Hand-over note: visit to a specialist maker of hospital equipment

The customer sells through regional dealers and wants a hospital delivery robot: a driverless carrier with an open three-level rack. It takes instruments and supplies from the stores to the operating suites, a walk that nurses do now. Volume is 150 a year.

What they need:

- **Load:** 100 kg, with 50 kg on the lowest level and 25 kg on each of the others. The lowest takes flat packs up to 120 mm high. The middle takes a 400 x 300 x 220 mm tote, lifted in from the side.
- **Size over everything:** 600 mm wide, 1,250 long, 1,200 high. At most 125 kg empty.
- **Travel:** 1.2 m/s, and it must turn round in a corridor 1.5 m wide.
- **Floors, fully loaded:** ramps of 1 in 12, lift gaps of 35 mm, door sills of 10 mm.
- **Running time:** 10 hours on a charge.
- **Charging:** the docks exist already. Each has two sprung contacts on its centre line, 99 and 148 mm above the floor, standing 25 mm out from its face, with an infrared beacon at 124 mm. They give 10 A. The robot may arrive 25 mm off to either side.
- **Safety:** ISO 3691-4, with people detected all round at PL d. From full speed it stops within 0.7 m of detecting someone.
- **Breakdown:** staff must be able to free it and push it out of a lift by hand, even with a flat main battery.
- **Hygiene:** wiped daily with disinfectant. A drink spilled on it must not reach the electronics. No cables outside.
- **Staff contact:** a touch screen, speech and a friendly face.
- **Service:** dealers' technicians must reach fuses and electronics with the rack in place, and change any damaged panel of the base by itself.

---

**What the floor asks of the drives**

I size for the limit: 125 kg empty plus 100 kg of load. On a 1 in 12 ramp that needs 225 × 9.81 × 0.083 = 183 N, plus about 44 N of rolling resistance, so 227 N. Two hub servos of 11 N m on 170 mm tyres give 2 × 11 / 0.085 = 259 N continuously, and 588 N at their 25 N m peak. At 135 rpm they run at 1.2 m/s. Each holds its own 5:1 planetary stage, two bearings and a spring brake, so no separate gearbox takes up width.

The edges of gaps and sills are harder. At the 212 kg I expect when laden, I estimate 510 N on the front casters, 710 N on the drive tyres and 860 N on the rear casters. An 80 mm front wheel in a 35 mm gap needs 510 × 17.5/36 = 248 N. A 125 mm rear wheel against a 10 mm sill needs 860 × 33.9/52.5 = 555 N. The motors can give that, but the tyres would need a friction of 0.78.

**Turning inside 1.5 m**

The drive wheels stand 400 mm apart near mid-length and steer by their difference in speed. The farthest point is the bumper's tail corner, 637 mm from the turning centre, so the robot sweeps a 1.27 m circle. With the drive axle at the tail, where the rear casters are, the nose would swing at 983 mm and need 1.97 m.

**Keeping the drive wheels on the ground**

With casters at both ends, a rigid frame fails at the foot of a ramp: the drive wheels would hang about 16 mm clear. So each drive wheel shares a rocker with the front caster of its side, pivoted 200 mm ahead of the axle. The ramp's foot takes about 3.4° of the 4° available each way.

A coil-over shock absorber pushes with 275 N on a 126 mm lever, or 35 N m, which adds 173 N to each tyre. The caster's share grows with the load: 255 × 115/200 = 147 N. With about 35 N of the rocker's own weight, each tyre carries 355 N.

The carrier is milled from 50 mm square 6061 bar. The axle enters its slot from below, so the load seats it, and a cap with four M6 screws clamps the 17 mm flats. A 10 mm steel arm reaches forward to the caster. The pivot carries about 470 N on two 20 x 20 mm bushes. The tyre also runs 60 mm outboard of them, which adds 355 × 60 / 30 = 710 N to the worse one: about 945 N, or 2.4 MPa. One steel tube, welded through both wheel walls and reamed afterwards in one pass, keeps the two pivots in line.

**A low frame round the battery**

A 25.6 V, 50 Ah lithium iron phosphate pack of 13 kg lies behind the axle. Lead-acid of the same energy would weigh about 35 kg and use up the mass allowance. The pack's 50 A fuse sits under a cap on its left end, within reach through the frame's side window once the left skirt is off; on top of the pack it would lie under the rack. The floor is 4 mm steel, folded up into two bulkheads, with 3 mm sides. A frame of 30 mm profiles under the pack would raise the deck by 26 mm.

At 150 a year, laser cutting, folding and welding need jigs but no press tools. A 5 mm aluminium top plate closes the box and carries four 30 mm T-slot posts for the tower.

**Seeing past the rack**

One scanner looks out of a slot in the tower, 315 mm above the floor. The tower behind it blinds it astern, so two more stand in the rear corners. They scan at 227 mm, through the 30 mm gap between the deck at 210 and the rack's rim at 240. Outside the tail they would see as well, but they would lengthen the robot and be hit before the bumper. Ultrasonic sensors look for low things. A fallen person passes under all three scanners' beams: ISO 3691-4 tests with a lying body 200 mm high. They must look out below that height, through nose and tail, and still see along both flanks; how they fit beside casters and charging bars has to be worked out. The model that follows has neither these lower scanners, with seats that let them out, nor the wider base and the toe edge that I ask for below, and can't be released without them.

A safety controller picks the scanners' fields by measured speed and direction. Grip limits the stop: 0.6 × 710 = 426 N on 225 kg gives 1.9 m/s², or 0.38 m from full speed. That leaves 0.27 s for the controls to respond. Down a 1 in 12 ramp only 426 − 183 = 243 N are left, or 1.08 m/s², and the stop alone would take about 0.67 m. So the robot's map must limit it to 0.9 m/s there: 0.27 × 0.9 + 0.9² / (2 × 1.08) = 0.62 m. In case the map is wrong, the field for full speed must be set to reach 1.1 m ahead, which covers the 0.67 + 0.27 × 1.2 = 0.99 m needed then. A rubber safety edge runs round the deck, 10.5 mm proud of the skirts. Its stroke is short, so it guards alone only at docking speed.

**The rack**

Two hoops of 25 x 2 mm steel tube carry two 1.5 mm trays over a 2 mm deck, all folded sheet welded to the hoops. The lowest level is 135 mm clear. The middle one has 307 mm between its side guard and the tray above, enough for the tote.

Four M8 bolts clamp the rack through sleeves that stand on the top plate, so the plastic deck cover carries none of the load. An O-ring of 2.5 mm cord seals each 18 mm sleeve in a 22 mm hole, squeezed by 20%. The hole has a 20° lead-in.

**Skins that shed liquid**

The shells are 3 mm ABS, vacuum formed and routed, with 1.5 to 4° of draft on the main walls. Injection moulds this large are not justified at 150 a year. The skirts have one constant section, so they are flat sheet with a hot-bent lower edge.

The main electronics sit in the tower, above a 10 mm rubber kerb on the deck. The service door's louvres open downward, and its gasket is squeezed from 3 to 2 mm. Small shaped pieces such as the visor carrier and lamp housings are printed in nylon.

**Power, dock and leads**

Two milled brass bars, 78 x 16 mm, sit at the dock's heights with the infrared receiver between them. They lie 9.5 mm behind the bumper's face, so the dock's 25 mm contacts reach them with 15 mm to spare. Diodes keep the bars dead when the robot is off the dock.

A small reserve battery lifts the brakes while a button is held. The battery's loom leaves the base on the left, and the loom of the rear scanners and flank sensors on the right. The motor leads are tied to a tongue on the axle cap, then hang slack to the lowest shelf.

**Assembly and service**

The frame is welded, reamed and coated. Rockers, casters and motors follow, then battery, top plate and deck cover. The tower's shelves and electronics come next, then the shells, the rack, and last the tower's back and door.

The door unscrews through the rack and slides out sideways; the tower's back then lifts out between tower and rack. Nose, skirts and tail each have their own side screws.

**Check against the brief**

- Size: met, 541 x 1,111 x 1,090 mm; the wider base will make it 591 mm wide.
- Mass: to be weighed. I expect about 112 kg, which leaves 13 kg for the wider base, the toe edge, the lower scanners, any larger pack and any ballast.
- Load: the space for packs and tote is met; the rack's strength at 100 kg is to be tested.
- Speed and turning: met by calculation, 1.2 m/s and 1.27 m, at most 50 mm more with the wider base.
- Ramp and lift gap: met by calculation; grip on wet floors is to be tested.
- 10 mm sill: missed from a standstill when laden. It should cross rolling, from about 0.3 m/s, where 212 kg carry the 860 N × 0.01 m = 8.6 J of the lift; to be tested. Halted against a sill, it must back off 0.2 m for a run-up, which is still to be programmed; with 259 − 44 = 215 N it needs 0.3² × 212 / (2 × 215) = 0.044 m of that to reach this speed.
- Running time: not shown. 1,280 Wh / 120 W = 10.7 h leaves 7% on an estimated power, and a pack aged to 80% of its capacity gives 8.5 h. The average power is to be tested, and a larger pack or charging between trips settled with the buyer.
- Dock: met, with 31 mm of straight bar to each side.
- Detection and stop: PL d units are fitted; missed for a person lying down and for a toe under the skirt; otherwise conformity with ISO 3691-4 and the 0.7 m are to be tested, the latter at 0.9 m/s down ramps. Slivers beside the ends of the front slot are hidden close to the skin; the lower scanners must cover them.
- Freeing by hand: brake release met, with 0.8 Ah in reserve for brakes that draw 0.8 A; the push stays open. Laden, the rear casters need 860 × 17.5/60 = 251 N to leave a lift's gap, and rolling about 42 N more: a job for two people, while the button is held. Can the buyer count on two, or must the load come off first?
- Spills and wiping: to be tested, above all the squeeze of the tower's seam seal and one cable entry without a gland.
- No outside cables, screen, speech and face: met.
- Service access with the rack in place: met for the tower's fuses and electronics, and for the battery's own 50 A fuse behind the left skirt; missed for changing a rear scanner, which the top plate holds in. The scanners' lower seats must let them out once the tail is off.
- Single base panels: met for nose, skirts and tail; missed for the deck cover, which needs rack and tower off. A split cover would give spills new seams; will the buyer take it whole?

Two weak spots must go; until then the brief's safety is missed. About 175 N sideways at the top of the empty rack lifts a side. Base and wheel tracks must grow by 50 mm, which adds 112 × 9.81 × 0.025 / 1.09 = 25 N, and a tilt test must show whether ballast is needed too. Base and tower share the nose's curve, so how the one widens without the other has to be worked out. Nothing senses a toe by touch under the skirt: a second safety edge must follow its lower rim, as low as the ramps allow, in a length with its own plug for each panel, so that nose, skirts and tail still come off singly. How it passes the wheel arches has to be worked out, and how it shares the bumper's input, since the safety controller has none to spare. The rest stays open too. The base is open toward the floor, and covers for it have to be worked out. Changing the battery means taking the rack off; the buyer must say whether that suits the dealers. The sleeves have no groove, so each O-ring must be pushed home with a plastic fork. The power board's main 24 V track and finger protection at the computer and the open battery bay still need tests.

design.py (build123d, millimetres) builds the pieces and their assembly, and ends with product, the parts list, where each made piece names the folder of its shop programs. Its other words: bodies: what moves as one, the first standing still; joins: how the copies of a body hold; joints: a tree, each at 0 in the pose drawn; holds_by: the pair that keeps a setting, or hand, or load; stops: copies that meet at the end of a range; loops: pins that close a linkage; couples: gears, screws, belts and cables; rolls: how it runs on the floor; springs: their two ends; order: each copy with the way it comes from, and how far; show: about six seconds of the product at work; along: threaded on before the wire is fixed; carries: the load of its use; yearly: how many are made in a year; spec: the ratings, loads, sizes and flows of such a product; turn: leaves its place by turning; drives: what moves each axis; tools: tool points with their payload; unit: two parts of one bought reducer or screw; harnesses: wires and cables with their ends, holds and runs, cut to length. Part 1 of 4:

FILE: design.py
"""Hospital delivery robot with a three-level rack. The nose points to -y; the origin is on the floor between the drive wheels."""
from collections import namedtuple
from functools import cache
from math import asin, cos, degrees, radians, sin, sqrt, tan

from build123d import *


# ---- Body
HALF, NOSE, TAIL = 260, -500, 590
SEAM_Y, BACK_Y, TAIL_SEAM_Y, SEAM = -205, -125, 420, 1
WALL, GLUE = 3, 0.1
NOSE_R, CORNER_R, NOSE_ANGLE, TAIL_R = 300, 215, 30, 60
SIDE_DRAFT, HEAD_DRAFT, BACK_DRAFT, DECK_DRAFT = 2, 1.5, 3, 4
NOSE_CY = NOSE + NOSE_R
CORNER_X = (NOSE_R - CORNER_R) * sin(radians(NOSE_ANGLE))
CORNER_Y = NOSE_CY - (NOSE_R - CORNER_R) * cos(radians(NOSE_ANGLE))
SIDES = (1, -1)

# ---- Base shells
SKIRT_Z0, SKIRT_Z1, ROLL_R, ROLL_Z = 36, 195, 30, 59
ARCH_LENGTH, ARCH_Z = 190, 68
DECK_Z0, DECK_Z1, DECK_PROUD, DECK_EDGE = 196, 210, 0.5, 6
BUMPER_T, BUMPER_R = 10, 5  # the grey band round the deck
BUMPER_JOINT, BUMPER_LEAD_Z, BUMPER_LEAD_HOLE = 2, 202, 6
TOWER_OPENING, BATTERY_OPENING = (400, 253, -265), (400, 254, 187)  # width, length, middle y
SKIRT_SCREW_Z, SKIRT_HOLE = 176, 5
NOSE_SCREW_YS, SKIRT_SCREW_YS, TAIL_SCREW_YS, NOSE_REST_X = (-225, -272), (-175, 110, 390), (440, 490), 110
BAR_W, BAR_H, BAR_ZS, BAR_PROUD = 78, 16, (99, 148), 1
DOCK_Z, DOCK_EYES = 124, ((-30, 6), (0, 9), (30, 6))
SONAR_D, NOSE_SONAR_X, NOSE_SONAR_Z = 12, 80, 96
FLANK_SONAR_YS, FLANK_SONAR_Z = (180, 395), 105
LAMP_OUTLINE = ((-438, 191), (-428, 160), (-318, 160), (-298, 191))  # y, z
LENS_OUTLINE = ((-422, 180), (-417, 167), (-323, 167), (-315, 180))
SWITCH_AT, SWITCH_WELL = (118, 112), 44  # y and z of the main switch, and its hole in the left skirt

# ---- Tower shells
TOWER_Z0, TOWER_Z1 = 211, 935
SLOT_W, SLOT_H, SLOT_Z, SLOT_R = 426, 35, 312, 14
RIM_BEVEL = (6, 1.5)  # width and depth, round the scanner slot and the side inserts
WINDOW_W, WINDOW_H, WINDOW_Z = 105, 15, 527
LEDGES, LEDGE_DEPTH, LEDGE_R = ((706, 104), (825, 74), (890, 90)), 1.4, 8  # z, length
MIDDLE_SONAR_Z, CORNER_SONAR_ANGLE, CORNER_SONAR_Z = 227, 40, 234
INSERT_OUTLINE = ((-412, 437, 62), (-260, 437, 62), (-243, 862, 34), (-348, 846, 36))  # y, z and radius of each corner
INSERT_T, INSERT_Z0, INSERT_Z1, INSERT_ANGLE, INSERT_FLAT = 2, 428, 868, 48, 46
SPEAKER_ANGLE, SPEAKER_Z, GRILLE_HOLE, GRILLE_PITCH, GRILLE_R = 73, 494, 3, 7, 26
CRESCENT_X, CRESCENT_Z = 240, 913
NECK_Z0, NECK_KNEES, NECK_Z1, NECK_INSET, NECK_GLUE = 898, (914, 938), 948, 10, 0.18
LOUVRE, VENT_PITCH, VENT_COUNT, VENT_ZS = (160, 12, 7), 18, 7, (396, 756)  # length, width, height
DOOR_OPENING, DOOR, DOOR_T, DOOR_Z, DOOR_SCREW_PITCH = (244, 508), (310, 534), 2, 576, 245
SERVICE_WINDOW, SERVICE_Z, WINDOW_LAP = (132, 40), 1005, 12
SPONGE_T, SPONGE_SET = 3, 2  # gaskets of door and service window, free and squeezed
SEAM_GAP, SEAM_SEAL, SEAL_SQUEEZE = 4, (14, 8), 1.5  # the seal's width, and its lap inside the back
KERB_INSETS, KERB_H, KERB_LIP_H = (6.5, 13), 10, 7
BACK_EDGE_Y = SEAM_Y - SEAM + SEAM_GAP

# ---- Head
HEAD_Z0, TOP_Z, DOME_R, HEAD_EDGE = 940, 1080, 1400, 8
VISOR_W, VISOR_H, VISOR_Z = 275, 70, 983
EYE_PITCH, EYE_OD, EYE_ID, EYE_GAP, EYE_T = 208, 54, 42, 76, 6
LENS_PITCH, LENS_D, MICROPHONE_Z, MICROPHONE_D = 26, 9, 1030, 12
SCREEN_W, SCREEN_H, SCREEN_TILT, SCREEN_SINK, SCREEN_BEVEL = 238, 154, 6, 9, 28
SCREEN_HOLE = (226, 142, 4)
START_AT, START_D, STOP_AT, STOP_D = (182, -258), 19, (206, -168), 22.3
CROWN_AT = (0, -165)

# ---- Rack
RACK_W, RACK_YS, TUBE_D, TUBE_WALL, HOOP_R, HOOP_TOP = 480, (-88, 540), 25, 2, 55, 1090
CARGO_W, CARGO_L, CARGO_Z, CARGO_T, CARGO_RIM = 500, 688, 283, 2, 43
SILL_W, SILL_H, SILL_WALL, SILL_L, RACK_BOLT_X, FOOT_D, FOOT_WALL = 30, 20, 2, 484, 120, 18, 4
FOOT_HOLE, FOOT_SEAL_CORD, MAT = 22, 2.5, (480, 590, 1.5)
SEAL_LEAD, SEAL_LEAD_ANGLE, SEAL_LEAD_R = 1.5, 20, 0.5  # lead-in for the O-rings of the feet, after ISO 3601-2
TRAY_ZS, TRAY_T, TRAY_RIM = (420, 845), 1.5, 30
GUARD_T, GUARD_H, GUARD_GAP, GUARD_LIP, GUARD_OUT, GUARD_COPE, ROD_D = 1.2, 85, 3, 12, 8, 1, 10
LEG_X = (RACK_W - TUBE_D) / 2
RACK_Y, RACK_SPAN = sum(RACK_YS) / 2, RACK_YS[1] - RACK_YS[0]

# ---- Frame
FLOOR_Z0, FLOOR_T, FRAME_X, BAY_YS, FLANGE = 36, 4, 230, (-250, 330), 34
FLOOR_Z = FLOOR_Z0 + FLOOR_T
SIDE_T, SIDE_END, KEY_HOLE = 3, 500, 16
PLATE_T, PLATE_INSET = 5, 6.2
PLATE_Z1 = DECK_Z1 - WALL
PLATE_Z0 = PLATE_Z1 - PLATE_T
PLATE_OPENINGS, LEAD_NOTCH = ((230, 78, -204), (160, 54, -317)), (16, 26)  # width, length, middle y; width, depth
SIDE_WINDOWS, SIDE_WINDOW_ZS, SIDE_STEP_Z = ((-236, -135), (-105, 78), (140, 305)), (58, 173), 130  # from y, to y
WHEEL_CUT, AXLE_CUT, ROCKER_WINDOW = (62, 174), (66, 52, 114), (60, 86, 95)  # depth, length; inner x, length, top z; width, height, middle z
FLANGE_SCREWS = [(x, y) for y in (BAY_YS[0] - 22, BAY_YS[1] + 22) for x in (-210, -140, 140, 210)]
CROSS_BAR, CROSS_BAR_Y, CROSS_WALL_Y, CROSS_WALL_ARCH = (30, 8), -116, 92, (160, 182)  # the arch's width and top z
BEAM_W, BEAM_RIM, BEAM_Z, BEAM_END = 152, 40, 110, -468
HATCH_T, HATCH_LAP, GASKET_T, GASKET_SQUEEZE = 3, 20, 2, 0.3
PILLAR_D, PILLARS, TAIL_PILLARS = 16, [(50, -385), (-50, -385)], [(95, 538), (-95, 538)]
COVER_SCREWS, SHELL_HOLE = [(225, -200), (-225, -200), (200, 440), (-200, 440)], 6
GROMMET_D, GROMMETS = 32, [(40, BAY_YS[0] + FLOOR_T / 2, 160), *[(s * 200, BAY_YS[1] - FLOOR_T / 2, z) for z in (128, 176) for s in SIDES]]
TIE_BRIDGE = (24, 8, 9, 1.5)  # span, width, height, thickness
TIE_BRIDGES = [(s * x, y, turn) for x, y, turn in ((206, 175, 0), (120, 115, 90)) for s in SIDES] + [(-45, 60, 0)]
NOSE_NOTCH_Y, NOSE_TIE_Y, WALL_TIE, TIE_PITCH, TIE_SLOT, TIE_MOUNT_H = -415, -395, (-50, 160), 16, (11, 6), 5
TAIL_TIES = [(s * x, y, 0) for x, y in ((200, 365), (150, 412)) for s in SIDES]  # x, y, turn

# ---- Running gear
TRACK, WHEEL_D, TYRE_W, HUB_D, GEAR_RATIO = 400, 170, 50, 140, 5
AXLE_Z, AXLE_D, AXLE_FLATS, AXLE_END_X = WHEEL_D / 2, 20, 17, 114
# Each drive wheel shares a rocker with the caster ahead of it. The pivot lies under the tower; a shock absorber presses the wheel down and damps the body's pitch.
PIVOT_Y, PIVOT_Z, PIVOT_D, PIVOT_PLAY, ROCK = -200, 80, 20, 0.05, 4
BUSH_OD, BUSH_L, BUSH_FLANGE, BUSH_PRESS, END_PLAY = 23, 20, (30, 1.5), 0.05, 0.3
PIVOT_TUBE_D, PIVOT_BOSS, SET_SCREW_X, PIVOT_WASHER = 30, 20, 50, (30, 4)
CARRIER_W, CARRIER_L, CARRIER_NOSE, SADDLE = 50, 270, 38, 64
CAP_W, CAP_T, CAP_GAP, CAP_HOLES = 50, 12, 0.5, (26, 33)  # four M6 at 6 N m hold the flats against 100 N m
CAP_THREAD, CAP_END_X, CAP_TIE_X, CAP_TIE_HOLE = (15, 20), 68, 78, 7
ARM_T, ARM_END_Y, ARM_HOLES, ARM_SCREW_Y = 10, PIVOT_Y + CARRIER_NOSE, (26, 52), PIVOT_Y
STOP_PAD = (40, 16, 4)
CASTER_X, CASTER_YS, CASTER_TOP_T, CASTER_PLATE_T = 140, (-345, 472), 4, 5
Caster = namedtuple("Caster", "d tread height trail top holes race")
FRONT_CASTER, REAR_CASTER = Caster(80, 30, 105, 30, (90, 70), (70, 50), 30), Caster(125, 32, 150, 40, (105, 85), (80, 60), 36)
CASTER_PLATE_Z = REAR_CASTER.height + CASTER_PLATE_T
PIVOT_FACE_X, PIVOT_END_X = (CASTER_X - s * (CARRIER_W / 2 + BUSH_FLANGE[1] + END_PLAY) for s in SIDES)
WHEEL_WALL_X = PIVOT_FACE_X - PIVOT_BOSS
CAP_Z = AXLE_Z - AXLE_FLATS / 2
STOP_REACH = ((PIVOT_Z - FLOOR_Z - STOP_PAD[2]) * cos(radians(ROCK)) - CARRIER_W / 2) / sin(radians(ROCK))
SHOCK_L, SHOCK_EYE, SHOCK_BODY_D, SHOCK_ROD, SHOCK_BUFFER, SHOCK_SEAT = 110, (18, 8.1, 24), 20, (8, 62), (18, 8), (32, 3)
SPRING_OD, SPRING_WIRE, SPRING_FITTED = 30, 4, 70  # 81 long when free, 25 N/mm: it presses with 275 N, and with 55 and 495 N at the stops
CLEVIS_W, CLEVIS_T, CLEVIS_EYE, CLEVIS_EDGE = 30.5, 3, 17, 11
SPRING_Z = (SHOCK_L - SPRING_FITTED) / 2
SHOCK_TOP = Vector(0, CROSS_BAR_Y, PLATE_Z0 - CROSS_BAR[1] - CLEVIS_EYE)
SHOCK_RISE = SHOCK_TOP.Z - PIVOT_Z - CARRIER_W / 2 - CLEVIS_EYE
SHOCK_FOOT = SHOCK_TOP + Vector(0, sqrt(SHOCK_L**2 - SHOCK_RISE**2), -SHOCK_RISE)
PIVOT = Vector(0, PIVOT_Y, PIVOT_Z)
SHOCK_BUMP = SHOCK_L - (SHOCK_TOP - PIVOT - (SHOCK_FOOT - PIVOT).rotate(Axis.X, ROCK)).length

# ---- Tower frame
POST, POST_X, POST_TOP, POST_LIP, POST_THREAD = 30, 140, 1040, 2.2, 20  # 30 x 30 profile, slot 8
BACK_RAIL, BACK_SCREW_ZS = (20, 12), (297, 935)  # the rails hold the back off the posts, so that the kerb passes between them
POST_YS = (-370, BACK_Y - WALL - BACK_RAIL[1] - POST / 2)
SHELF_ZS, SHELF_T, SHELF_RIM, SHELF_SCREW = (248, 514.5, 850), 2.5, 30, 19
SHELF_W, SHELF_Y0, SHELF_Y1 = 2 * POST_X - POST, POST_YS[0] - POST / 2, POST_YS[1] + 12
SHELF_NOTCH_Y, SHELF_WINDOW_Y, LACING_W = -192, -328, 204
BRACKET_T, BRACKET_H, BRACKET_PITCH, BRACKET_ZS, BLOCK_END_Y = 5, 56, 32, (316, 867, 986), SEAM_Y - 13
TOWER_BLOCK_ZS = (BRACKET_ZS[0] - BRACKET_PITCH / 2, BRACKET_ZS[1] + BRACKET_PITCH / 2)
HEAD_BLOCK_ZS = (BRACKET_ZS[2] - BRACKET_PITCH / 2, BRACKET_ZS[2] + BRACKET_PITCH / 2)
BLOCK_T, BLOCK_W, BLOCK_L, BLOCK_HOLE = 20, 24, 50, (5, 12)
BLOCK_INSET = WALL + GLUE + BLOCK_T / 2
SKIRT_BLOCK, SKIRT_BLOCK_HOLE = (20, 15, 40), (10, 14)
BRACE_W, BRACE_ZS = 30, (820, 370)  # heights on the front and the rear post
BRACE_RUN = Vector(0, POST_YS[1] - POST_YS[0], BRACE_ZS[1] - BRACE_ZS[0])
BACK_SCREWS = [(s * POST_X, z) for z in BACK_SCREW_ZS for s in SIDES]
DOOR_SCREWS = [(s * POST_X, DOOR_Z + k * DOOR_SCREW_PITCH) for k in (-1, 0, 1) for s in SIDES]
MOUNTING_PLATE, MOUNTING_ZS, MOUNTING_PITCH = (304, 160), (400, 700), 120
LINER_BACK, LINER_T, PANE, PANE_T = -396, 2.5, (125, 31), 1.5

# ---- Electrics
PCB_T, PILOT, STANDOFF = 1.6, 2.3, 12
BATTERY, BATTERY_Y, TRAY_SHEET, PAD_T, PAD_SQUEEZE = (340, 170, 145), 225, 2, 8, 2.5
HANDLE, HANDLE_Y, HANDLE_WELL = (124, 16, 20), 52, (104, 50, 14)
FUSE_CAP, FUSE_CAP_AT = (4, 40, 20), (50, 60)  # half sunk into the pack's left end; y and z on the pack
STRAP_W, STRAP_X, STRAP_SCREW_X = 40, 178, 188
BATTERY_Z = FLOOR_Z + TRAY_SHEET
STRAP_Z = BATTERY_Z + BATTERY[2] + PAD_T - PAD_SQUEEZE
DRIVER, DRIVER_X = (116, 86, 36), 0  # across the mounting plates, as seen from the door
CONVERTER, CONVERTER_X = (90, 74, 32), 84
SAFETY, SAFETY_X = (124, 74, 40), -84
RESERVE, RESERVE_X = (120, 46, 36), 98
COMPUTER, COMPUTER_XY = (160, 110, 50), (0, -318)
ROUTER, ROUTER_XY = (110, 80, 28), (0, -303)
UNIT_FOOT, UNIT_FOOT_T, SONAR_L, CONTROL_L, SPEAKER_L = 14, 2, 16, 36, 22
POWER_BOARD, POWER_BOARD_XY, POWER_HOLES = (190, 140), (-26, 0), [(x, y) for x in (-90, -25, 35, 90) for y in (-65, 65)] + [(-90, 10), (-25, 10), (90, 10)]
INTERFACE_BOARD, INTERFACE_XY, INTERFACE_HOLES = (130, 84), (0, -264), [(x, y) for x in (-60, 60) for y in (-37, 37)]
LAMP_BOARD, LAMP_HOLES, LAMP_ANGLE, LAMP_BOARD_Z, LAMP_BOARD_INSET = (100, 34), [(-44, 12.5), (44, -12.5)], 62, 173.5, 20
EYE_BOARD_D, EYE_HOLES, EYE_BOARD_DEPTH = 58, [(0, 13), (0, -13)], 12.5
CAMERA_HOLES, CAMERA_DEPTH = [(29, 0), (-29, 0)], 14
SCANNER_W, SCANNER_H, SCANNER_BASE, SCANNER_NECK, SCANNER_HOLES = 80, 95, 40, (78, 53), (60, 40)  # the size of a Hokuyo UAM-05LP; it scans 67 above its seat
SCANNER_Y, REAR_SCANNER_XY, SCANNER_PAD, SCANNER_WELL, SCANNER_SEAL = -450, (195, 529), (76, 56, 5), 83, (104, 77.5, 2)
DEPTH_CAMERA, DEPTH_CAMERA_Y, DEPTH_HOLE_X = (90, 25, 25), -475, 22.5
CONTACT_W, CONTACT_YS, CONTACT_ZS, CONTACT_FEET = 90, (-492, -479), (86, 161), [(57, -452), (-57, -452)]
BAR_BACK_Y, BAR_SCREW_X, DOCK_RECEIVER = -485, 22, (72, 12, 13)
PANEL_H, PANEL_T, PANEL_PITCH, PANEL_SCREW_PITCH = 70, 2, 44, 46
PANEL_Y = BACK_Y - WALL - SPONGE_SET


# ---------------------------------------------------------------- Outlines and places
LOW = (Align.CENTER, Align.CENTER, Align.MIN)
HIGH = (Align.CENTER, Align.CENTER, Align.MAX)
UP, DOWN, FORE, AFT, LEFT, RIGHT = (0, 0, 1), (0, 0, -1), (0, -1, 0), (0, 1, 0), (1, 0, 0), (-1, 0, 0)


def flip(point):
    return (-point[0], *point[1:])


def grid(dx, dy, x=0, y=0):
    """The four corners of a hole pattern."""
    return [(x + i * dx / 2, y + j * dy / 2) for i in SIDES for j in SIDES]


def corner_point(angle, inset=0):
    r = CORNER_R - inset
    return (CORNER_X + r * sin(radians(angle)), CORNER_Y - r * cos(radians(angle)))


def flank_x(y, inset=0):
    x0, y0 = corner_point(90 - SIDE_DRAFT, inset)
    return x0 + (y - y0) * tan(radians(SIDE_DRAFT))


def bow_line(inset=0, back=SEAM_Y):
    """The D-shaped plan of nose, tower and head."""
    a, b, c = (corner_point(angle, inset) for angle in (NOSE_ANGLE, 60, 90 - SIDE_DRAFT))
    end = (flank_x(back, inset), back)
    with BuildLine() as line:
        Line(end, c)
        ThreePointArc(c, b, a)
        ThreePointArc(a, (0, NOSE + inset), flip(a))
        ThreePointArc(flip(a), flip(b), flip(c))
        Line(flip(c), flip(end))
    return line.wire()


def tail_line(inset=0, front=TAIL_SEAM_Y):
    draft, cy = radians(SIDE_DRAFT), TAIL - TAIL_R
    cx = HALF - (cy - TAIL_SEAM_Y) * tan(draft) - TAIL_R / cos(draft)
    a, b, c = ((cx + (TAIL_R - inset) * cos(radians(t)), cy + (TAIL_R - inset) * sin(radians(t))) for t in (SIDE_DRAFT, 45, 90))
    end = (a[0] + (a[1] - front) * tan(draft), front)
    with BuildLine() as line:
        Line(end, a)
        ThreePointArc(a, b, c)
        Line(c, flip(c))
        ThreePointArc(flip(c), flip(b), flip(a))
        Line(flip(a), flip(end))
    return line.wire()


def closed(line):
    face = Face(Wire([*line.edges(), Edge.make_line(line @ 1, line @ 0)]))
    return face if face.normal_at().Z > 0 else -face


def deck_plan(inset):
    """The plan of the whole base."""
    cx = HALF - CORNER_R
    turn = asin(cx / (NOSE_R - CORNER_R))
    a = ((NOSE_R - inset) * sin(turn), NOSE_CY - (NOSE_R - inset) * cos(turn))
    b = (HALF - inset, NOSE_CY - (NOSE_R - CORNER_R) * cos(turn))
    c = (HALF - inset, TAIL - inset)
    with BuildSketch() as plan:
        with BuildLine():
            ThreePointArc(flip(a), (0, NOSE + inset), a)
            RadiusArc(a, b, inset - CORNER_R)
            Polyline(b, c, flip(c), flip(b))
            RadiusArc(flip(b), flip(a), inset - CORNER_R)
        make_face()
        fillet(plan.vertices().group_by(Axis.Y)[-1], TAIL_R - inset)
    face = plan.face()
    return face if face.normal_at().Z > 0 else -face


def outward(x, y, z, angle):
    """A place on the skin: its z points out of the body, its y up."""
    return Pos(x, y, z) * Rot(0, 0, angle) * Rot(90, 0, 0)


def on_nose(x, z, inset=0):
    turn = asin(x / NOSE_R)
    return outward((NOSE_R - inset) * sin(turn), NOSE_CY - (NOSE_R - inset) * cos(turn), z, degrees(turn))


def on_corner(side, angle, z, inset=0):
    x, y = corner_point(angle, inset)
    return outward(side * x, y, z, side * angle)


def on_flank(side, y, z, inset=0):
    return outward(side * flank_x(y, inset), y, z, side * (90 - SIDE_DRAFT))


def on_skirt(side, y, z):
    return outward(side * HALF, y, z, side * 90)


def on_tail(side, y, z):
    return outward(side * (HALF - (y - TAIL_SEAM_Y) * tan(radians(SIDE_DRAFT))), y, z, side * (90 + SIDE_DRAFT))


def on_dome(x, y):
    normal = Vector(x, y - SEAM_Y, sqrt(DOME_R**2 - x**2 - (y - SEAM_Y) ** 2))
    return Plane(DOME_CENTRE + normal, x_dir=(normal.Z, 0, -x), z_dir=normal).location


def on_arch(x, y):
    """A place on top of the tower's back."""
    r = DOME_R - (y - SEAM_Y) * tan(radians(BACK_DRAFT))
    return Pos(0, y, DOME_CENTRE.Z) * Rot(0, degrees(asin(x / r)), 0) * Pos(0, 0, r) * Rot(-BACK_DRAFT, 0, 0)


def on_visor(x, depth=0):
    """A place on the visor, in the visor's own frame."""
    return Pos(0, 0, -VISOR_R) * Rot(0, degrees(asin(x / VISOR_R)), 0) * Pos(0, 0, VISOR_R - depth)


def head_inset(z):
    return (z - HEAD_Z0) * tan(radians(HEAD_DRAFT))


def on_head(z):
    return on_nose(0, z, head_inset(z)) * Rot(-HEAD_DRAFT, 0, 0)


def side_plane(side):
    """Side openings run square to the far flank, on which a shell lies while they are routed. The plane's x runs aft, its y up."""
    return Plane((side * 230, 0, 0), x_dir=(-side * sin(radians(SIDE_DRAFT)), cos(radians(SIDE_DRAFT)), 0), z_dir=(cos(radians(SIDE_DRAFT)), side * sin(radians(SIDE_DRAFT)), 0))


def sideways(sketch, side):
    """The prism of a side opening."""
    with BuildPart() as prism:
        extrude(side_plane(side) * sketch, 110, both=True)
    return prism.part


def rounded_outline(points, radius, grow=0):
    with BuildSketch() as outline:
        Polygon(*points, align=None)
        fillet(outline.vertices(), radius)
        if grow:
            offset(amount=grow)
    return outline.sketch


def bow_layer(inset0, inset1, z0, z1, back=SEAM_Y):
    """An upright layer that follows the nose."""
    with BuildPart() as layer:
        extrude(Pos(0, 0, z0) * closed(bow_line(inset0, back)), z1 - z0)
        extrude(Pos(0, 0, z0) * closed(bow_line(inset1, back + 1)), z1 - z0, mode=Mode.SUBTRACT)
    return layer.part


def bore(places, d, depth=None):
    """Holes in the piece that is being built: down from each place, or through a wall there."""
    with Locations(*places):
        Cylinder(d / 2, depth or 24, align=HIGH if depth else Align.CENTER, mode=Mode.SUBTRACT)


def tapped(places, d, thread, drilled):
    """Blind tapped holes, with the tap drill's run-on and point."""
    r = TAP_DRILL[d] / 2
    bore(places, d, thread)
    bore(places, 2 * r, drilled)
    with Locations(*[place * Pos(0, 0, -drilled) for place in places]):
        Cone(0, r, r / tan(radians(59)), align=HIGH, mode=Mode.SUBTRACT)


TAP_DRILL = {3: 2.5, 4: 3.3, 5: 4.2, 6: 5, 8: 6.8}
CLEAR = {3: 3.4, 4: 4.5, 5: 5.5, 6: 6.6, 8: 9}  # ISO 273 medium
CLINCH_HOLE = {3: 4.2, 4: 5.4, 6: 8.7, 8: 10.5}  # for self-clinching standoffs and nuts
DOME_CENTRE = Vector(0, SEAM_Y, TOP_Z - DOME_R)
VISOR_R = NOSE_R - head_inset(VISOR_Z)
VISOR_AT = on_head(VISOR_Z)
SCREEN_AT = Pos(DOME_CENTRE) * Rot(SCREEN_TILT, 0, 0) * Pos(0, 0, DOME_R - SCREEN_SINK)
NOSE_SONARS = [on_nose(s * NOSE_SONAR_X, NOSE_SONAR_Z) for s in SIDES]
CORNER_SONARS = [on_corner(s, CORNER_SONAR_ANGLE, CORNER_SONAR_Z) for s in SIDES]
MIDDLE_SONAR = on_nose(0, MIDDLE_SONAR_Z)
FLANK_SONARS = [on_skirt(s, y, FLANK_SONAR_Z) for s in SIDES for y in FLANK_SONAR_YS]
NOSE_SCREWS, SKIRT_SCREWS, TAIL_SCREWS = ([on(s, y, SKIRT_SCREW_Z) for s in SIDES for y in ys] for on, ys in ((on_flank, NOSE_SCREW_YS), (on_skirt, SKIRT_SCREW_YS), (on_tail, TAIL_SCREW_YS)))
BUMPER_LEAD_AT = on_nose(0, BUMPER_LEAD_Z)
RACK_BOLTS = [(s * RACK_BOLT_X, y) for y in RACK_YS for s in SIDES]
# The rear scanners look out between deck and rack, each along its flank and across the tail
REAR_SCANNERS = [Pos(s * REAR_SCANNER_XY[0], REAR_SCANNER_XY[1]) * Rot(0, 0, s * 135) for s in SIDES]
EYE_TURNS = {1: -135, -1: -45}  # each ring opens downward and inward
GRILLE = [(u, v) for j in range(-5, 6) for i in range(-5, 6) for u, v in [((i + j % 2 / 2) * GRILLE_PITCH, j * GRILLE_PITCH * sin(radians(60)))] if u * u + v * v < GRILLE_R**2]


# ---------------------------------------------------------------- Base shells
def swept(section, line):
    """A wall section, drawn as (inset, z), swept along a plan line."""
    start, way = line @ 0, line % 0
    inward = Vector(0, 0, 1).cross(way)
    inward *= -1 if inward.X * start.X > 0 else 1
    with BuildPart() as wall:
        sweep(Plane(start, x_dir=inward, z_dir=inward.cross(Vector(UP))) * section, line)
    return wall.part


def skirt_section():
    """An upright wall whose lower edge rolls under."""
    with BuildSketch() as section:
        with Locations((ROLL_R, ROLL_Z)):
            Circle(ROLL_R)
            Circle(ROLL_R - WALL, mode=Mode.SUBTRACT)
            Rectangle(ROLL_R + 1, ROLL_Z - SKIRT_Z0, align=Align.MAX, mode=Mode.INTERSECT)
        with Locations((0, ROLL_Z)):
            Rectangle(WALL, SKIRT_Z1 - ROLL_Z, align=Align.MIN)
    return section.sketch


def bar_slots():
    with BuildSketch() as slots:
        with Locations(*[(0, z) for z in BAR_ZS]):
            SlotOverall(BAR_W + 2, BAR_H + 2)
    return slots.sketch


def lamp_opening(grow=0):
    return rounded_outline(LAMP_OUTLINE, 4.5, grow)


def make_nose_shell():
    with BuildPart() as shell:
        add(swept(skirt_section(), bow_line(0, SEAM_Y + 5)))
        split(bisect_by=Plane.XZ.offset(-SEAM_Y))
        extrude(Plane.XZ * bar_slots(), 600, mode=Mode.SUBTRACT)
        bore([outward(x, NOSE, DOCK_Z, 0) for x, d in DOCK_EYES if x], DOCK_EYES[0][1] + 1)
        bore([on_nose(0, DOCK_Z)], DOCK_EYES[1][1] + 1)
        bore(NOSE_SONARS, SONAR_D)
        bore(NOSE_SCREWS, SKIRT_HOLE)
        for side in SIDES:
            add(sideways(lamp_opening(), side), mode=Mode.SUBTRACT)
    return shell.part


def make_side_skirt(side=1):
    turn = degrees(asin((ROLL_Z - SKIRT_Z0) / ROLL_R))
    with BuildPart() as skirt:
        with BuildSketch(Plane.XY.offset(ROLL_Z)) as strip:
            with Locations((side * (HALF - WALL / 2), (SEAM_Y + TAIL_SEAM_Y) / 2)):
                Rectangle(WALL, TAIL_SEAM_Y - SEAM_Y - 2 * SEAM)
        extrude(amount=SKIRT_Z1 - ROLL_Z)
        revolve(strip.sketch, Axis((side * (HALF - ROLL_R), 0, ROLL_Z), (0, side, 0)), turn)
        with BuildSketch(Plane.YZ):
            RectangleRounded(ARCH_LENGTH, 2 * ARCH_Z, 6)
        extrude(amount=side * 300, mode=Mode.SUBTRACT)
        bore(SKIRT_SCREWS, SKIRT_HOLE)
        bore(FLANK_SONARS, SONAR_D)
        bore([on_skirt(1, *SWITCH_AT)], SWITCH_WELL)
    return skirt.part


def make_left_skirt():
    return make_side_skirt(1)


def make_right_skirt():
    return make_side_skirt(-1)


def make_tail_shell():
    with BuildPart() as shell:
        add(swept(skirt_section(), tail_line(0, TAIL_SEAM_Y - 5)))
        split(bisect_by=Plane.XZ.offset(-TAIL_SEAM_Y), keep=Keep.BOTTOM)
        bore(TAIL_SCREWS, SKIRT_HOLE)
    return shell.part


def deck_body(inset, below=0):
    with BuildPart() as body:
        extrude(Pos(0, 0, DECK_Z0 - below) * deck_plan(inset - DECK_PROUD - below * tan(radians(DECK_DRAFT))), DECK_Z1 - DECK_Z0 - inset + below, taper=DECK_DRAFT)
        fillet(body.faces().sort_by(Axis.Z)[-1].edges(), DECK_EDGE - inset)
    return body.part


def deck_openings():
    with BuildSketch() as opening:
        for width, length, y in (TOWER_OPENING, BATTERY_OPENING):
            with Locations((0, y)):
                RectangleRounded(width, length, 8)
    return opening.sketch


def scanner_wells():
    with BuildSketch() as wells:
        with Locations(*REAR_SCANNERS):
            Circle(SCANNER_WELL / 2)
    return wells.sketch


def make_scanner_seal():
    """Stuck to the deck, and stretched round the scanner's neck."""
    return ring(*SCANNER_SEAL)


def seal_seat():
    """The hole round a rack foot, down from the deck's top: a lead-in with rounded edges, then the land that squeezes the O-ring."""
    land = FOOT_HOLE / 2
    mouth = land + SEAL_LEAD * tan(radians(SEAL_LEAD_ANGLE))
    with BuildPart() as seat:
        with BuildSketch(Plane.XZ) as section:
            Polygon((0, -WALL - 1), (land, -WALL - 1), (land, -SEAL_LEAD), (mouth, 0), (mouth + 1, 0), (mouth + 1, 1), (0, 1), align=None)
            fillet([corner for corner in section.vertices() if -WALL < corner.Y < 0.5 and corner.X < mouth + 0.5], SEAL_LEAD_R)
        revolve(axis=Axis.Z)
    return seat.part


def make_deck_cover():
    seat = seal_seat()
    with BuildPart() as cover:
        add(deck_body(0))
        add(deck_body(WALL, 1), mode=Mode.SUBTRACT)
        extrude(deck_openings(), 300, mode=Mode.SUBTRACT)
        extrude(scanner_wells(), 300, mode=Mode.SUBTRACT)
        with Locations(*at_height(RACK_BOLTS, DECK_Z1)):
            add(seat, mode=Mode.SUBTRACT)
        bore(at_height(HATCH_SCREWS + COVER_SCREWS, DECK_Z1), SHELL_HOLE)
        bore([BUMPER_LEAD_AT], BUMPER_LEAD_HOLE)
    return cover.part


def make_bumper():
    """A rubber safety edge all round the deck's rim: the outermost part of the robot. Its ends meet at the tail."""
    with BuildPart() as bumper:
        extrude(Pos(0, 0, DECK_Z0) * deck_plan(-DECK_PROUD - BUMPER_T), DECK_Z1 - DECK_Z0)
        fillet(bumper.faces().filter_by(Axis.Z).edges(), BUMPER_R)
        extrude(Pos(0, 0, DECK_Z0) * deck_plan(-DECK_PROUD - GLUE), DECK_Z1 - DECK_Z0 + 1, taper=DECK_DRAFT, mode=Mode.SUBTRACT)
        with Locations((0, TAIL, DECK_Z0)):
            Box(BUMPER_JOINT, 4 * BUMPER_T, 4 * BUMPER_T, mode=Mode.SUBTRACT)
    return bumper.part


def lamp_board_place(side):
    return on_corner(side, LAMP_ANGLE, LAMP_BOARD_Z, LAMP_BOARD_INSET)


def make_lamp_housing(side=1):
    """A plug that fills the opening, a flange that is bonded behind the shell, and two bosses for the board."""
    board = Plane(lamp_board_place(side))
    with BuildPart() as housing:
        with BuildSketch(board.offset(PCB_T)):
            with Locations(*LAMP_HOLES):
                Circle(3.5)
        extrude(amount=30)
        extrude(closed(bow_line(WALL + 1)), 300, mode=Mode.INTERSECT)
        add(sideways(lamp_opening(-0.3), side) & bow_layer(0, WALL + 1, 100, 200))
        add(sideways(lamp_opening(6), side) & bow_layer(WALL + GLUE, 2 * WALL, 100, SKIRT_Z1))
        add(sideways(rounded_outline(LENS_OUTLINE, 3, 0.15), side) & bow_layer(-1, 2 * WALL + 1, 100, 200), mode=Mode.SUBTRACT)
        bore([board.location * Pos(x, y, PCB_T + 9) for x, y in LAMP_HOLES], PILOT, 9)
    return housing.part


def make_lamp_lens(side=1):
    with BuildPart() as lens:
        add(bow_layer(-0.5, 2 * WALL, 100, 200))
        add(sideways(rounded_outline(LENS_OUTLINE, 3), side), mode=Mode.INTERSECT)
    return lens.part


def make_left_lamp_housing():
    return make_lamp_housing(1)


def make_right_lamp_housing():
    return make_lamp_housing(-1)


def make_left_lamp_lens():
    return make_lamp_lens(1)


def make_right_lamp_lens():
    return make_lamp_lens(-1)


# ---------------------------------------------------------------- Tower shells
def chest_openings():
    with BuildSketch() as openings:
        with Locations((0, SLOT_Z)):
            RectangleRounded(SLOT_W, SLOT_H, SLOT_R)
        with Locations((0, WINDOW_Z)):
            SlotOverall(WINDOW_W, WINDOW_H)
    return openings.sketch


def insert_opening():
    with BuildSketch() as opening:
        Polygon(*[corner[:2] for corner in INSERT_OUTLINE], align=None)
        for y, z, radius in INSERT_OUTLINE:
            fillet(opening.vertices().sort_by_distance((y, z, 0))[0], radius)
    return opening.sketch


def ledge_arc(z, length):
    """The centre line of a shallow round groove that runs out of the chest at both ends."""
    half = length / 2
    rise = NOSE_R + LEDGE_R - sqrt((NOSE_R + LEDGE_R) ** 2 - half**2) - LEDGE_DEPTH
    y, end = NOSE + LEDGE_DEPTH - LEDGE_R, half + 6
    return [(-end, y + rise * (end / half) ** 2, z), (0, y, z), (end, y + rise * (end / half) ** 2, z)]


def ledge(z, length):
    path = Edge.make_three_point_arc(*ledge_arc(z, length))
    with BuildPart() as groove:
        with BuildSketch(Plane(path @ 0, x_dir=UP, z_dir=path % 0)):
            Circle(LEDGE_R)
        sweep(path=path)
    return groove.part


def make_tower_front():
    with BuildPart() as shell:
        add(bow_layer(0, WALL, TOWER_Z0, TOWER_Z1, SEAM_Y - SEAM))
        extrude(Plane.XZ * chest_openings(), 600, mode=Mode.SUBTRACT)
        with BuildSketch(Plane.XZ):
            with Locations((0, CRESCENT_Z + CRESCENT_R)):
                Circle(CRESCENT_R)
        extrude(amount=600, mode=Mode.SUBTRACT)
        for side in SIDES:
            add(sideways(insert_opening(), side), mode=Mode.SUBTRACT)
        for near in (on_nose(0, SLOT_Z), *[on_corner(side, SPEAKER_ANGLE, INSERT_Z0) for side in SIDES]):
            rim = shell.edges().sort_by_distance(near.position)[0]
            chamfer(rim, *RIM_BEVEL, reference=max((face for face in shell.faces() if rim in face.edges()), key=lambda face: face.area))
        for z, length in LEDGES:
            add(ledge(z, length), mode=Mode.SUBTRACT)
        bore([MIDDLE_SONAR, *CORNER_SONARS], SONAR_D)
    return shell.part


CRESCENT_R = (CRESCENT_X**2 + (TOWER_Z1 - CRESCENT_Z) ** 2) / (2 * (TOWER_Z1 - CRESCENT_Z))


def make_side_insert(side=1):
    """A curved sheet behind the opening, with the speaker's grille in its lower end."""
    mid_r = CORNER_R - WALL - GLUE - INSERT_T / 2
    start = Plane(on_corner(side, 90 - SIDE_DRAFT, (INSERT_Z0 + INSERT_Z1) / 2, CORNER_R - mid_r) * Rot(0, side * 90, 0))
    with BuildPart() as insert:
        with BuildSketch(start) as strip:
            Rectangle(INSERT_T, INSERT_Z1 - INSERT_Z0)
        extrude(amount=INSERT_FLAT)
        revolve(strip.sketch, Axis((side * CORNER_X, CORNER_Y, 0), (0, 0, -side)), 90 - SIDE_DRAFT - INSERT_ANGLE)
        bore([on_corner(side, SPEAKER_ANGLE + degrees(u / mid_r), SPEAKER_Z + v) for u, v in GRILLE], GRILLE_HOLE)
    return insert.part


def make_left_insert():
    return make_side_insert(1)


def make_right_insert():
    return make_side_insert(-1)


def neck_points(inset):
    """The neck leans in from the tower's edge and passes up inside the head."""
    return [(WALL + NECK_GLUE + inset, NECK_Z0), (WALL + NECK_GLUE + inset, NECK_KNEES[0]), (NECK_INSET + inset, NECK_KNEES[1]), (NECK_INSET + inset, NECK_Z1)]


def make_neck_band():
    with BuildSketch() as section:
        Polygon(*neck_points(WALL), *neck_points(0)[::-1], align=None)
    with BuildPart() as neck:
        add(swept(section.sketch, bow_line(0, SEAM_Y + 5)))
        split(bisect_by=Plane.XZ.offset(SEAM - SEAM_Y))
    return neck.part


def make_slot_liner():
    """Half of the pocket behind the scanner slot, about the slot's middle height; the other half is the same piece turned over."""
    with BuildPart() as liner:
        with Locations((0.2, LINER_BACK + LINER_T, 0)):
            Box(SLOT_W / 2 + LINER_T, 120, SLOT_H + 2 * LINER_T, align=(Align.MIN, Align.MAX, Align.CENTER))
        extrude(closed(bow_line(WALL + 1)), 50, both=True, mode=Mode.INTERSECT)
        add(bow_layer(WALL + GLUE, WALL + LINER_T, -SLOT_H / 2 - 10, SLOT_H / 2 + 10) & Solid.make_box((SLOT_W - SCANNER_W) / 2 + 3, 120, 100, Plane((SCANNER_W / 2 + 3, NOSE, -50))))
        with BuildSketch(Plane.XZ.offset(-LINER_BACK)):
            RectangleRounded(SLOT_W, SLOT_H, SLOT_R)
        extrude(amount=100, mode=Mode.SUBTRACT)
        with BuildSketch():
            with Locations((0, SCANNER_Y + 50)):
                SlotCenterToCenter(100, SCANNER_W + 3, rotation=90)
        extrude(amount=50, both=True, mode=Mode.SUBTRACT)
    return liner.part


def curved_pane(outline, radius, thickness):
    """A sheet that is bent about y; its outer face passes through the origin."""
    with BuildPart() as pane:
        with BuildSketch(Plane.XZ):
            with Locations((0, -radius)):
                Circle(radius)
                Circle(radius - thickness, mode=Mode.SUBTRACT)
        extrude(amount=60, both=True)
        extrude(outline, 60, both=True, mode=Mode.INTERSECT)
    return pane.part


def make_chest_window():
    radius = NOSE_R - WALL - GLUE
    turn = degrees(asin(PANE[0] / 2 / radius))
    with BuildPart() as pane:
        with BuildSketch(Plane(Pos(0, 0, -radius) * Rot(0, -turn, 0) * Pos(0, 0, radius - PANE_T / 2) * Rot(0, 90, 0))):
            Rectangle(PANE_T, PANE[1])
        revolve(axis=Axis((0, 0, -radius), AFT), revolution_arc=2 * turn)
    return pane.part


def back_body(inset, past=0):
    grow = past * tan(radians(BACK_DRAFT)) - inset
    with BuildPart() as body:
        with BuildSketch(Plane((0, SEAM_Y - past, 0), x_dir=(-1, 0, 0), z_dir=(0, 1, 0))):
            with Locations((0, DOME_CENTRE.Z)):
                Circle(DOME_R + grow)
            with Locations((0, TOWER_Z0 - 30)):
                Rectangle(2 * (HALF + grow), 1000, align=(Align.CENTER, Align.MIN), mode=Mode.INTERSECT)
        extrude(amount=BACK_Y - SEAM_Y - inset + past, taper=BACK_DRAFT)
        fillet([e for e in body.edges() if e.center().Y > SEAM_Y + 1], HEAD_EDGE - inset)
    return body.part


def back_openings():
    with BuildSketch() as openings:
        for size, z in ((DOOR_OPENING, DOOR_Z), (SERVICE_WINDOW, SERVICE_Z)):
            with Locations((0, z)):
                RectangleRounded(*size, 10)
    return openings.sketch


def on_back(points, out=0):
    return [outward(x, BACK_Y + out, z, 180) for x, z in points]


def louvre_hood():
    length, width, height = LOUVRE
    with BuildPart() as hood:
        with BuildSketch(Plane.YZ):
            Polygon((-width / 2, 0), (width / 2, 0), (-width / 2, height), align=None)
        extrude(amount=length / 2, both=True)
        with BuildSketch(Plane.XZ):
            Polygon((-length / 2, 0), (length / 2, 0), (0, length / 2), align=None)
        extrude(amount=width, both=True, mode=Mode.INTERSECT)
    return hood.part


LOUVRES = [(0, z - DOOR_Z + (k - (VENT_COUNT - 1) / 2) * VENT_PITCH) for z in VENT_ZS for k in range(VENT_COUNT)]
DOOR_HOLES, DOOR_CORNER = [(x, z - DOOR_Z) for x, z in DOOR_SCREWS], 5


def door_sheet(thickness):
    with BuildPart() as sheet:
        with BuildSketch():
            RectangleRounded(*DOOR, DOOR_CORNER)
        extrude(amount=thickness)
        bore(at_height(DOOR_HOLES, 0), SHELL_HOLE)
    return sheet.part


def make_service_door():
    """Over fuses, driver and computer; its louvres open downward. It is unscrewed through the rack, and slides out sideways."""
    hood = louvre_hood()
    with BuildPart() as door:
        add(door_sheet(DOOR_T))
        with Locations(*at_height(LOUVRES, DOOR_T)):
            add(hood)
        with Locations(*LOUVRES):
            add(hood, mode=Mode.SUBTRACT)
    return door.part


def make_door_gasket():
    with BuildPart() as gasket:
        add(door_sheet(SPONGE_T))
        with BuildSketch():
            RectangleRounded(*DOOR_OPENING, 10)
        extrude(amount=SPONGE_T, mode=Mode.SUBTRACT)
    return gasket.part


def make_window_gasket():
    with BuildPart() as gasket:
        with BuildSketch():
            RectangleRounded(*[side + 2 * WINDOW_LAP for side in SERVICE_WINDOW], 10)
            RectangleRounded(*SERVICE_WINDOW, 10, mode=Mode.SUBTRACT)
        extrude(amount=SPONGE_T)
    return gasket.part


def make_tower_back():
    """With the door off, it is drawn 5 aft and lifted out between tower and rack."""
    with BuildPart() as shell:
        add(back_body(0))
        add(back_body(WALL, 1), mode=Mode.SUBTRACT)
        split(bisect_by=Plane.XY.offset(TOWER_Z0))
        split(bisect_by=Plane.XZ.offset(-BACK_EDGE_Y), keep=Keep.BOTTOM)
        extrude(Plane.XZ * back_openings(), 200, mode=Mode.SUBTRACT)
        bore(on_back(BACK_SCREWS + DOOR_SCREWS), SHELL_HOLE)
        bore(ARCH_PLACES, STOP_D)  # IEC 60947-5-1, 22 mm
    return shell.part


ARCH_PLACES = [on_arch(*STOP_AT), on_arch(*CROWN_AT)]
BACK_RAIL_ZS = (BACK_SCREW_ZS[0] - 60, BACK_SCREW_ZS[1] + 15)
BACK_RAIL_SEATS = [outward(0, BACK_RAIL[1] / 2, z, 180) for x, z in BACK_SCREWS + DOOR_SCREWS if x > 0]


def make_back_rail():
    with BuildPart() as rail:
        with Locations((0, 0, BACK_RAIL_ZS[0])):
            Box(*BACK_RAIL, BACK_RAIL_ZS[1] - BACK_RAIL_ZS[0], align=LOW)
        bore(BACK_RAIL_SEATS, SHELL_HOLE, BACK_RAIL[1])
    return rail.part


def arch_outline(inset):
    """The tower's cross-section at the seam."""
    with BuildSketch() as outline:
        with Locations((0, DOME_CENTRE.Z)):
            Circle(DOME_R - inset)
        with Locations((0, TOWER_Z0)):
            Rectangle(2 * (HALF - inset), 1000, align=(Align.CENTER, Align.MIN), mode=Mode.INTERSECT)
        fillet(outline.vertices().group_by(Axis.Y)[-1], max(HEAD_EDGE - inset, 3))
    return outline.sketch


def make_seam_seal():
    """Stuck into the rim of the back, over the crown and down both sides. Head, neck and tower front press their rear edges into it."""
    (width, lap), rim = SEAM_SEAL, Plane(outward(0, BACK_EDGE_Y, 0, 180))
    skin = (BACK_EDGE_Y - SEAM_Y) * tan(radians(BACK_DRAFT))
    with BuildPart() as seal:
        extrude(rim * arch_outline(skin), SEAM_GAP + SEAL_SQUEEZE, dir=FORE)
        extrude(rim * arch_outline(skin + WALL + GLUE), lap, taper=BACK_DRAFT)
        extrude(rim * arch_outline(width), 2 * lap, both=True, mode=Mode.SUBTRACT)
        extrude(tower_plan(WALL - SEAL_SQUEEZE), DECK_Z1 + KERB_H, mode=Mode.SUBTRACT)
    return seal.part


def tower_plan(inset):
    """The tower's outline on the deck."""
    start = (flank_x(SEAM_Y, inset), SEAM_Y)
    corner = (start[0] - (BACK_Y - inset - SEAM_Y) * tan(radians(BACK_DRAFT)), BACK_Y - inset)
    with BuildSketch() as plan:
        with BuildLine():
            add(bow_line(inset))
            Polyline(start, corner, flip(corner), flip(start))
        make_face()
        fillet(plan.vertices().group_by(Axis.Y)[-1], max(HEAD_EDGE - inset, 1))
    face = plan.face()
    return face if face.normal_at().Z > 0 else -face


def make_tower_kerb():
    """A closed dam, stuck to the deck round its opening; the feet of the tower's shells press on its lip."""
    with BuildPart() as kerb:
        extrude(Pos(0, 0, KERB_H - KERB_LIP_H) * tower_plan(WALL - SEAL_SQUEEZE), KERB_LIP_H)
        fillet(kerb.faces().sort_by(Axis.Z)[-1].edges(), 3)
        extrude(tower_plan(KERB_INSETS[0]), KERB_H)
        extrude(tower_plan(KERB_INSETS[1]), KERB_H, mode=Mode.SUBTRACT)
    return kerb.part

# ---------------------------------------------------------------- Head
def screen_recess(inset):
    """A flat seat in the dome, with bevelled sides."""
    grow, rise = 1 + inset * tan(radians(SCREEN_BEVEL / 2)), 20 * tan(radians(SCREEN_BEVEL))
    with BuildPart() as recess:
        with BuildSketch(Plane(SCREEN_AT).offset(-inset)):
            RectangleRounded(SCREEN_W + 2 * grow, SCREEN_H + 2 * grow, 5 + grow)
        with BuildSketch(Plane(SCREEN_AT).offset(rise - inset)):
            RectangleRounded(SCREEN_W + 2 * grow + 40, SCREEN_H + 2 * grow + 40, 25 + grow)
        loft(ruled=True)
    return recess.part


def head_body(inset, below=0):
    with BuildPart() as body:
        loft([Pos(0, 0, z) * closed(bow_line(inset + head_inset(z), SEAM_Y + 30 - 3 * head_inset(z))) for z in (HEAD_Z0 - below, TOP_Z + 20)], ruled=True)
        with Locations(DOME_CENTRE):
            Sphere(DOME_R - inset, rotation=(0, 90, 0), mode=Mode.INTERSECT)
        fillet(body.faces().filter_by(GeomType.SPHERE).edges(), HEAD_EDGE - inset)
        add(screen_recess(inset), mode=Mode.SUBTRACT)
    return body.part


def visor_opening():
    with BuildSketch() as opening:
        with Locations((0, VISOR_Z - 0.3)):
            SlotOverall(VISOR_W + 1.5, VISOR_H + 1.5)
    return opening.sketch


def make_head_cap():
    with BuildPart() as cap:
        add(head_body(0))
        add(head_body(WALL, 1), mode=Mode.SUBTRACT)
        split(bisect_by=Plane.XZ.offset(SEAM - SEAM_Y))
        extrude(Plane.XZ * visor_opening(), 600, mode=Mode.SUBTRACT)
        with BuildSketch(Plane(SCREEN_AT.position)):
            RectangleRounded(*SCREEN_HOLE)
        extrude(amount=30, both=True, mode=Mode.SUBTRACT)
        bore([on_head(MICROPHONE_Z)], MICROPHONE_D)
        bore([on_dome(*START_AT)], START_D + 0.2)
    return cap.part


def eye_outline(grow=0):
    """Three quarters of a ring, open toward +x."""
    with BuildSketch() as ring:
        with BuildLine(mode=Mode.PRIVATE):
            arc = CenterArc((0, 0), (EYE_OD + EYE_ID) / 4, EYE_GAP / 2 + 6, 348 - EYE_GAP)
        SlotArc(arc, (EYE_OD - EYE_ID) / 2 + 2 * grow)
    return ring.sketch


def eye_place(side, depth=0):
    return on_visor(side * EYE_PITCH / 2, depth) * Rot(0, 0, EYE_TURNS[side])


def make_visor():
    with BuildSketch() as blank:
        Rectangle(VISOR_W + 10, VISOR_H + 10)
    with BuildPart() as visor:
        # The ends stand square to the sheet.
        reach = sqrt(VISOR_R**2 - VISOR_W**2 / 4)
        for depth in (-1, 42):
            with BuildSketch(Plane.XY.offset(-depth)):
                straight = (VISOR_W - VISOR_H) * (VISOR_R - depth) / sqrt(VISOR_R**2 - (VISOR_W - VISOR_H) ** 2 / 4)
                Rectangle(straight, VISOR_H)
                with GridLocations(straight, 0, 2, 1):
                    Ellipse((VISOR_W * (VISOR_R - depth) / reach - straight) / 2, VISOR_H / 2)
        loft(ruled=True)
        add(curved_pane(blank.sketch, VISOR_R, WALL), mode=Mode.INTERSECT)
        for side in SIDES:
            extrude(eye_place(side) * eye_outline(0.2), 10, both=True, mode=Mode.SUBTRACT)
        bore([on_visor(s * LENS_PITCH / 2) for s in SIDES], LENS_D)
    return visor.part


def make_eye_ring():
    with BuildPart() as ring:
        extrude(eye_outline(), EYE_T, dir=UP)
    return ring.part


def make_visor_carrier():
    """Bonded behind the head's opening: the visor's bed, with bosses for the eye boards and the camera."""
    with BuildSketch() as outline:
        SlotOverall(VISOR_W + 16, VISOR_H + 12)
    seats = [eye_place(s, EYE_BOARD_DEPTH) * Pos(x, y) for s in SIDES for x, y in EYE_HOLES] + [Pos(x, y, -CAMERA_DEPTH) for x, y in CAMERA_HOLES]
    with BuildPart() as carrier:
        add(Pos(0, 0, -WALL - GLUE) * curved_pane(outline.sketch, VISOR_R - WALL - GLUE, WALL))
        with Locations(*seats):
            Cylinder(3.5, 8, align=LOW)
        bore([seat * Rot(180, 0, 0) for seat in seats], PILOT, 8.4)
        for side in SIDES:
            extrude(eye_place(side) * eye_outline(0.2), 10, both=True, mode=Mode.SUBTRACT)
        bore([Pos(s * LENS_PITCH / 2, 0) for s in SIDES], LENS_D)
        bore([Pos(0, MICROPHONE_Z - VISOR_Z)], MICROPHONE_D + 4)
    return carrier.part


# ---------------------------------------------------------------- Rack
def folded(points, thickness, radius):
    """The section of a folded sheet, from the corners of its middle line."""
    points, middle = [Vector(p) for p in points], radius + thickness / 2
    ways = [(b - a).normalized() for a, b in zip(points, points[1:])]
    left = [Vector(-way.Y, way.X) for way in ways]
    with BuildSketch() as section:
        with BuildLine():
            for half in (thickness / 2, -thickness / 2):
                at = points[0] + left[0] * half
                for k, corner in enumerate(points[1:-1]):
                    turn = asin(max(-1, min(1, ways[k].cross(ways[k + 1]).Z)))
                    r = middle if turn > 0 else -middle
                    centre = corner - ways[k] * (r * tan(turn / 2)) + left[k] * r
                    arc = [centre + n * (half - r) for n in (left[k], (left[k] + left[k + 1]).normalized(), left[k + 1])]
                    Line(at, arc[0])
                    ThreePointArc(*arc)
                    at = arc[2]
                Line(at, points[-1] + left[-1] * half)
            for k in (0, -1):
                Line(points[k] + left[k] * (thickness / 2), points[k] - left[k] * (thickness / 2))
        make_face()
    return section.sketch


def channel(width, rim, thickness, radius):
    """A U whose back lies on y = 0; a negative rim turns it over."""
    x, y = (width - thickness) / 2, thickness / 2 * (1 if rim > 0 else -1)
    return folded([(-x, rim), (-x, y), (x, y), (x, rim)], thickness, radius)


def pan(width, length, rim, thickness, notch):
    """A sheet with four folded rims and square notches at its corners."""
    with BuildPart() as tray:
        extrude(Plane.XZ * channel(width, rim, thickness, thickness), length / 2 - notch[1], both=True)
        extrude(Plane.YZ * channel(length, rim, thickness, thickness), width / 2 - notch[0], both=True)
    return tray.part


def make_cargo_deck():
    with BuildPart() as deck:
        add(pan(CARGO_W, CARGO_L, -CARGO_RIM, CARGO_T, (2.5 * CARGO_T,) * 2))
        bore([Pos(x, y - RACK_Y) for x, y in RACK_BOLTS], CLEAR[8])
        bore([Pos(x, y) for x, y in grid(2 * LEG_X, RACK_SPAN)], 6)  # vents of the hoops
    return deck.part


def make_cargo_mat():
    """Keeps totes from sliding on the open deck."""
    with BuildPart() as mat:
        with BuildSketch():
            RectangleRounded(*MAT[:2], 15)
        extrude(amount=MAT[2])
    return mat.part


def make_rack_sill():
    with BuildPart() as sill:
        with BuildSketch(Plane.YZ):
            RectangleRounded(SILL_W, SILL_H, 2 * SILL_WALL)
            RectangleRounded(SILL_W - 2 * SILL_WALL, SILL_H - 2 * SILL_WALL, SILL_WALL, mode=Mode.SUBTRACT)
        extrude(amount=SILL_L / 2, both=True)
        bore([Pos(s * RACK_BOLT_X, 0, SILL_H / 2) for s in SIDES], FOOT_D + 0.2, SILL_H)
    return sill.part


def make_rack_foot():
    """A sleeve through the sill: the rack's bolt clamps it, and its end stands on the plate."""
    return ring(FOOT_D, FOOT_D - 2 * FOOT_WALL, FOOT_L)


def make_rack_hoop():
    with BuildPart() as hoop:
        with BuildLine(Plane.XZ):
            FilletPolyline((-LEG_X, 0), (-LEG_X, HOOP_H), (LEG_X, HOOP_H), (LEG_X, 0), radius=HOOP_R)
        with BuildSketch():
            with Locations((-LEG_X, 0)):
                Circle(TUBE_D / 2)
                Circle(TUBE_D / 2 - TUBE_WALL, mode=Mode.SUBTRACT)
        sweep()
    return hoop.part


def make_tray():
    """Its end rims lie against the legs of the hoops."""
    return pan(2 * (LEG_X + GUARD_OUT), RACK_SPAN - TUBE_D, TRAY_RIM, TRAY_T, (2.5 * TRAY_T,) * 2)


def make_side_guard():
    with BuildPart() as guard:
        extrude(Plane.ZX * channel(GUARD_H, -GUARD_LIP, GUARD_T, GUARD_T), (RACK_SPAN - TUBE_D) / 2 + GUARD_COPE, both=True)
        bore([Pos(-GUARD_OUT, s * RACK_SPAN / 2, GUARD_H / 2) for s in SIDES], TUBE_D, GUARD_H)
    return guard.part


def make_end_rail():
    with BuildPart() as rail:
        Cylinder(ROD_D / 2, 2 * LEG_X - TUBE_D, rotation=(0, 90, 0))
    return rail.part


FOOT_L = CARGO_Z - CARGO_T - PLATE_Z1
HOOP_H = HOOP_TOP - TUBE_D / 2 - CARGO_Z


# ---------------------------------------------------------------- Frame
def unit_holes(size, xy=(0, 0)):
    """The holes in the feet of a bought electronic unit."""
    return grid(size[0] + UNIT_FOOT, size[1] - 30, *xy)


def at_height(points, z):
    return [Pos(x, y, z) for x, y in points]


def from_below(points, z):
    return [Pos(x, y, z) * OVER for x, y in points]


def shifted(points, xy):
    return [(x + xy[0], y + xy[1]) for x, y in points]


def upright_holes(size, x):
    """The same for a unit that stands on end on a mounting plate."""
    return [(x + v, u) for u, v in unit_holes(size)]


def upright_block(skin):
    """A skirt block that hangs from the top plate behind this place on the skin; its x points outward."""
    wall = Plane(skin).offset(-WALL - SKIRT_BLOCK[0] / 2)
    return Plane((wall.origin.X, wall.origin.Y, PLATE_Z0), x_dir=wall.z_dir, z_dir=UP).location


def lying_block(side, z, inset=0, lean=0):
    """A shell block on a flank, with its insert facing aft."""
    return on_flank(side, BLOCK_END_Y, z) * Pos(0, 0, -inset) * Rot(-lean, 0, 0) * Pos(0, 0, -BLOCK_INSET) * Rot(0, side * 90, 0)


OVER = Rot(180, 0, 0)
CASTERS = [(s * CASTER_X, y) for y in CASTER_YS for s in SIDES]
FRONT_BOLTS, REAR_BOLTS = ([hole for s in SIDES for hole in grid(*caster.holes, s * CASTER_X, y)] for caster, y in zip((FRONT_CASTER, REAR_CASTER), CASTER_YS))
POSTS = [(s * POST_X, y) for y in POST_YS for s in SIDES]
STRAP_SCREWS = grid(2 * STRAP_SCREW_X, STRAP_W / 2, 0, BATTERY_Y)
BASE_SCREWS = NOSE_SCREWS + SKIRT_SCREWS + TAIL_SCREWS
BASE_BLOCKS = [upright_block(skin) for skin in BASE_SCREWS + [on_nose(s * NOSE_REST_X, 0, GLUE) for s in SIDES]]  # the nose only leans on the last two
UPPER_BLOCKS = [lying_block(s, z) for z in TOWER_BLOCK_ZS for s in SIDES] + [lying_block(s, z, head_inset(z), HEAD_DRAFT) for z in HEAD_BLOCK_ZS for s in SIDES]
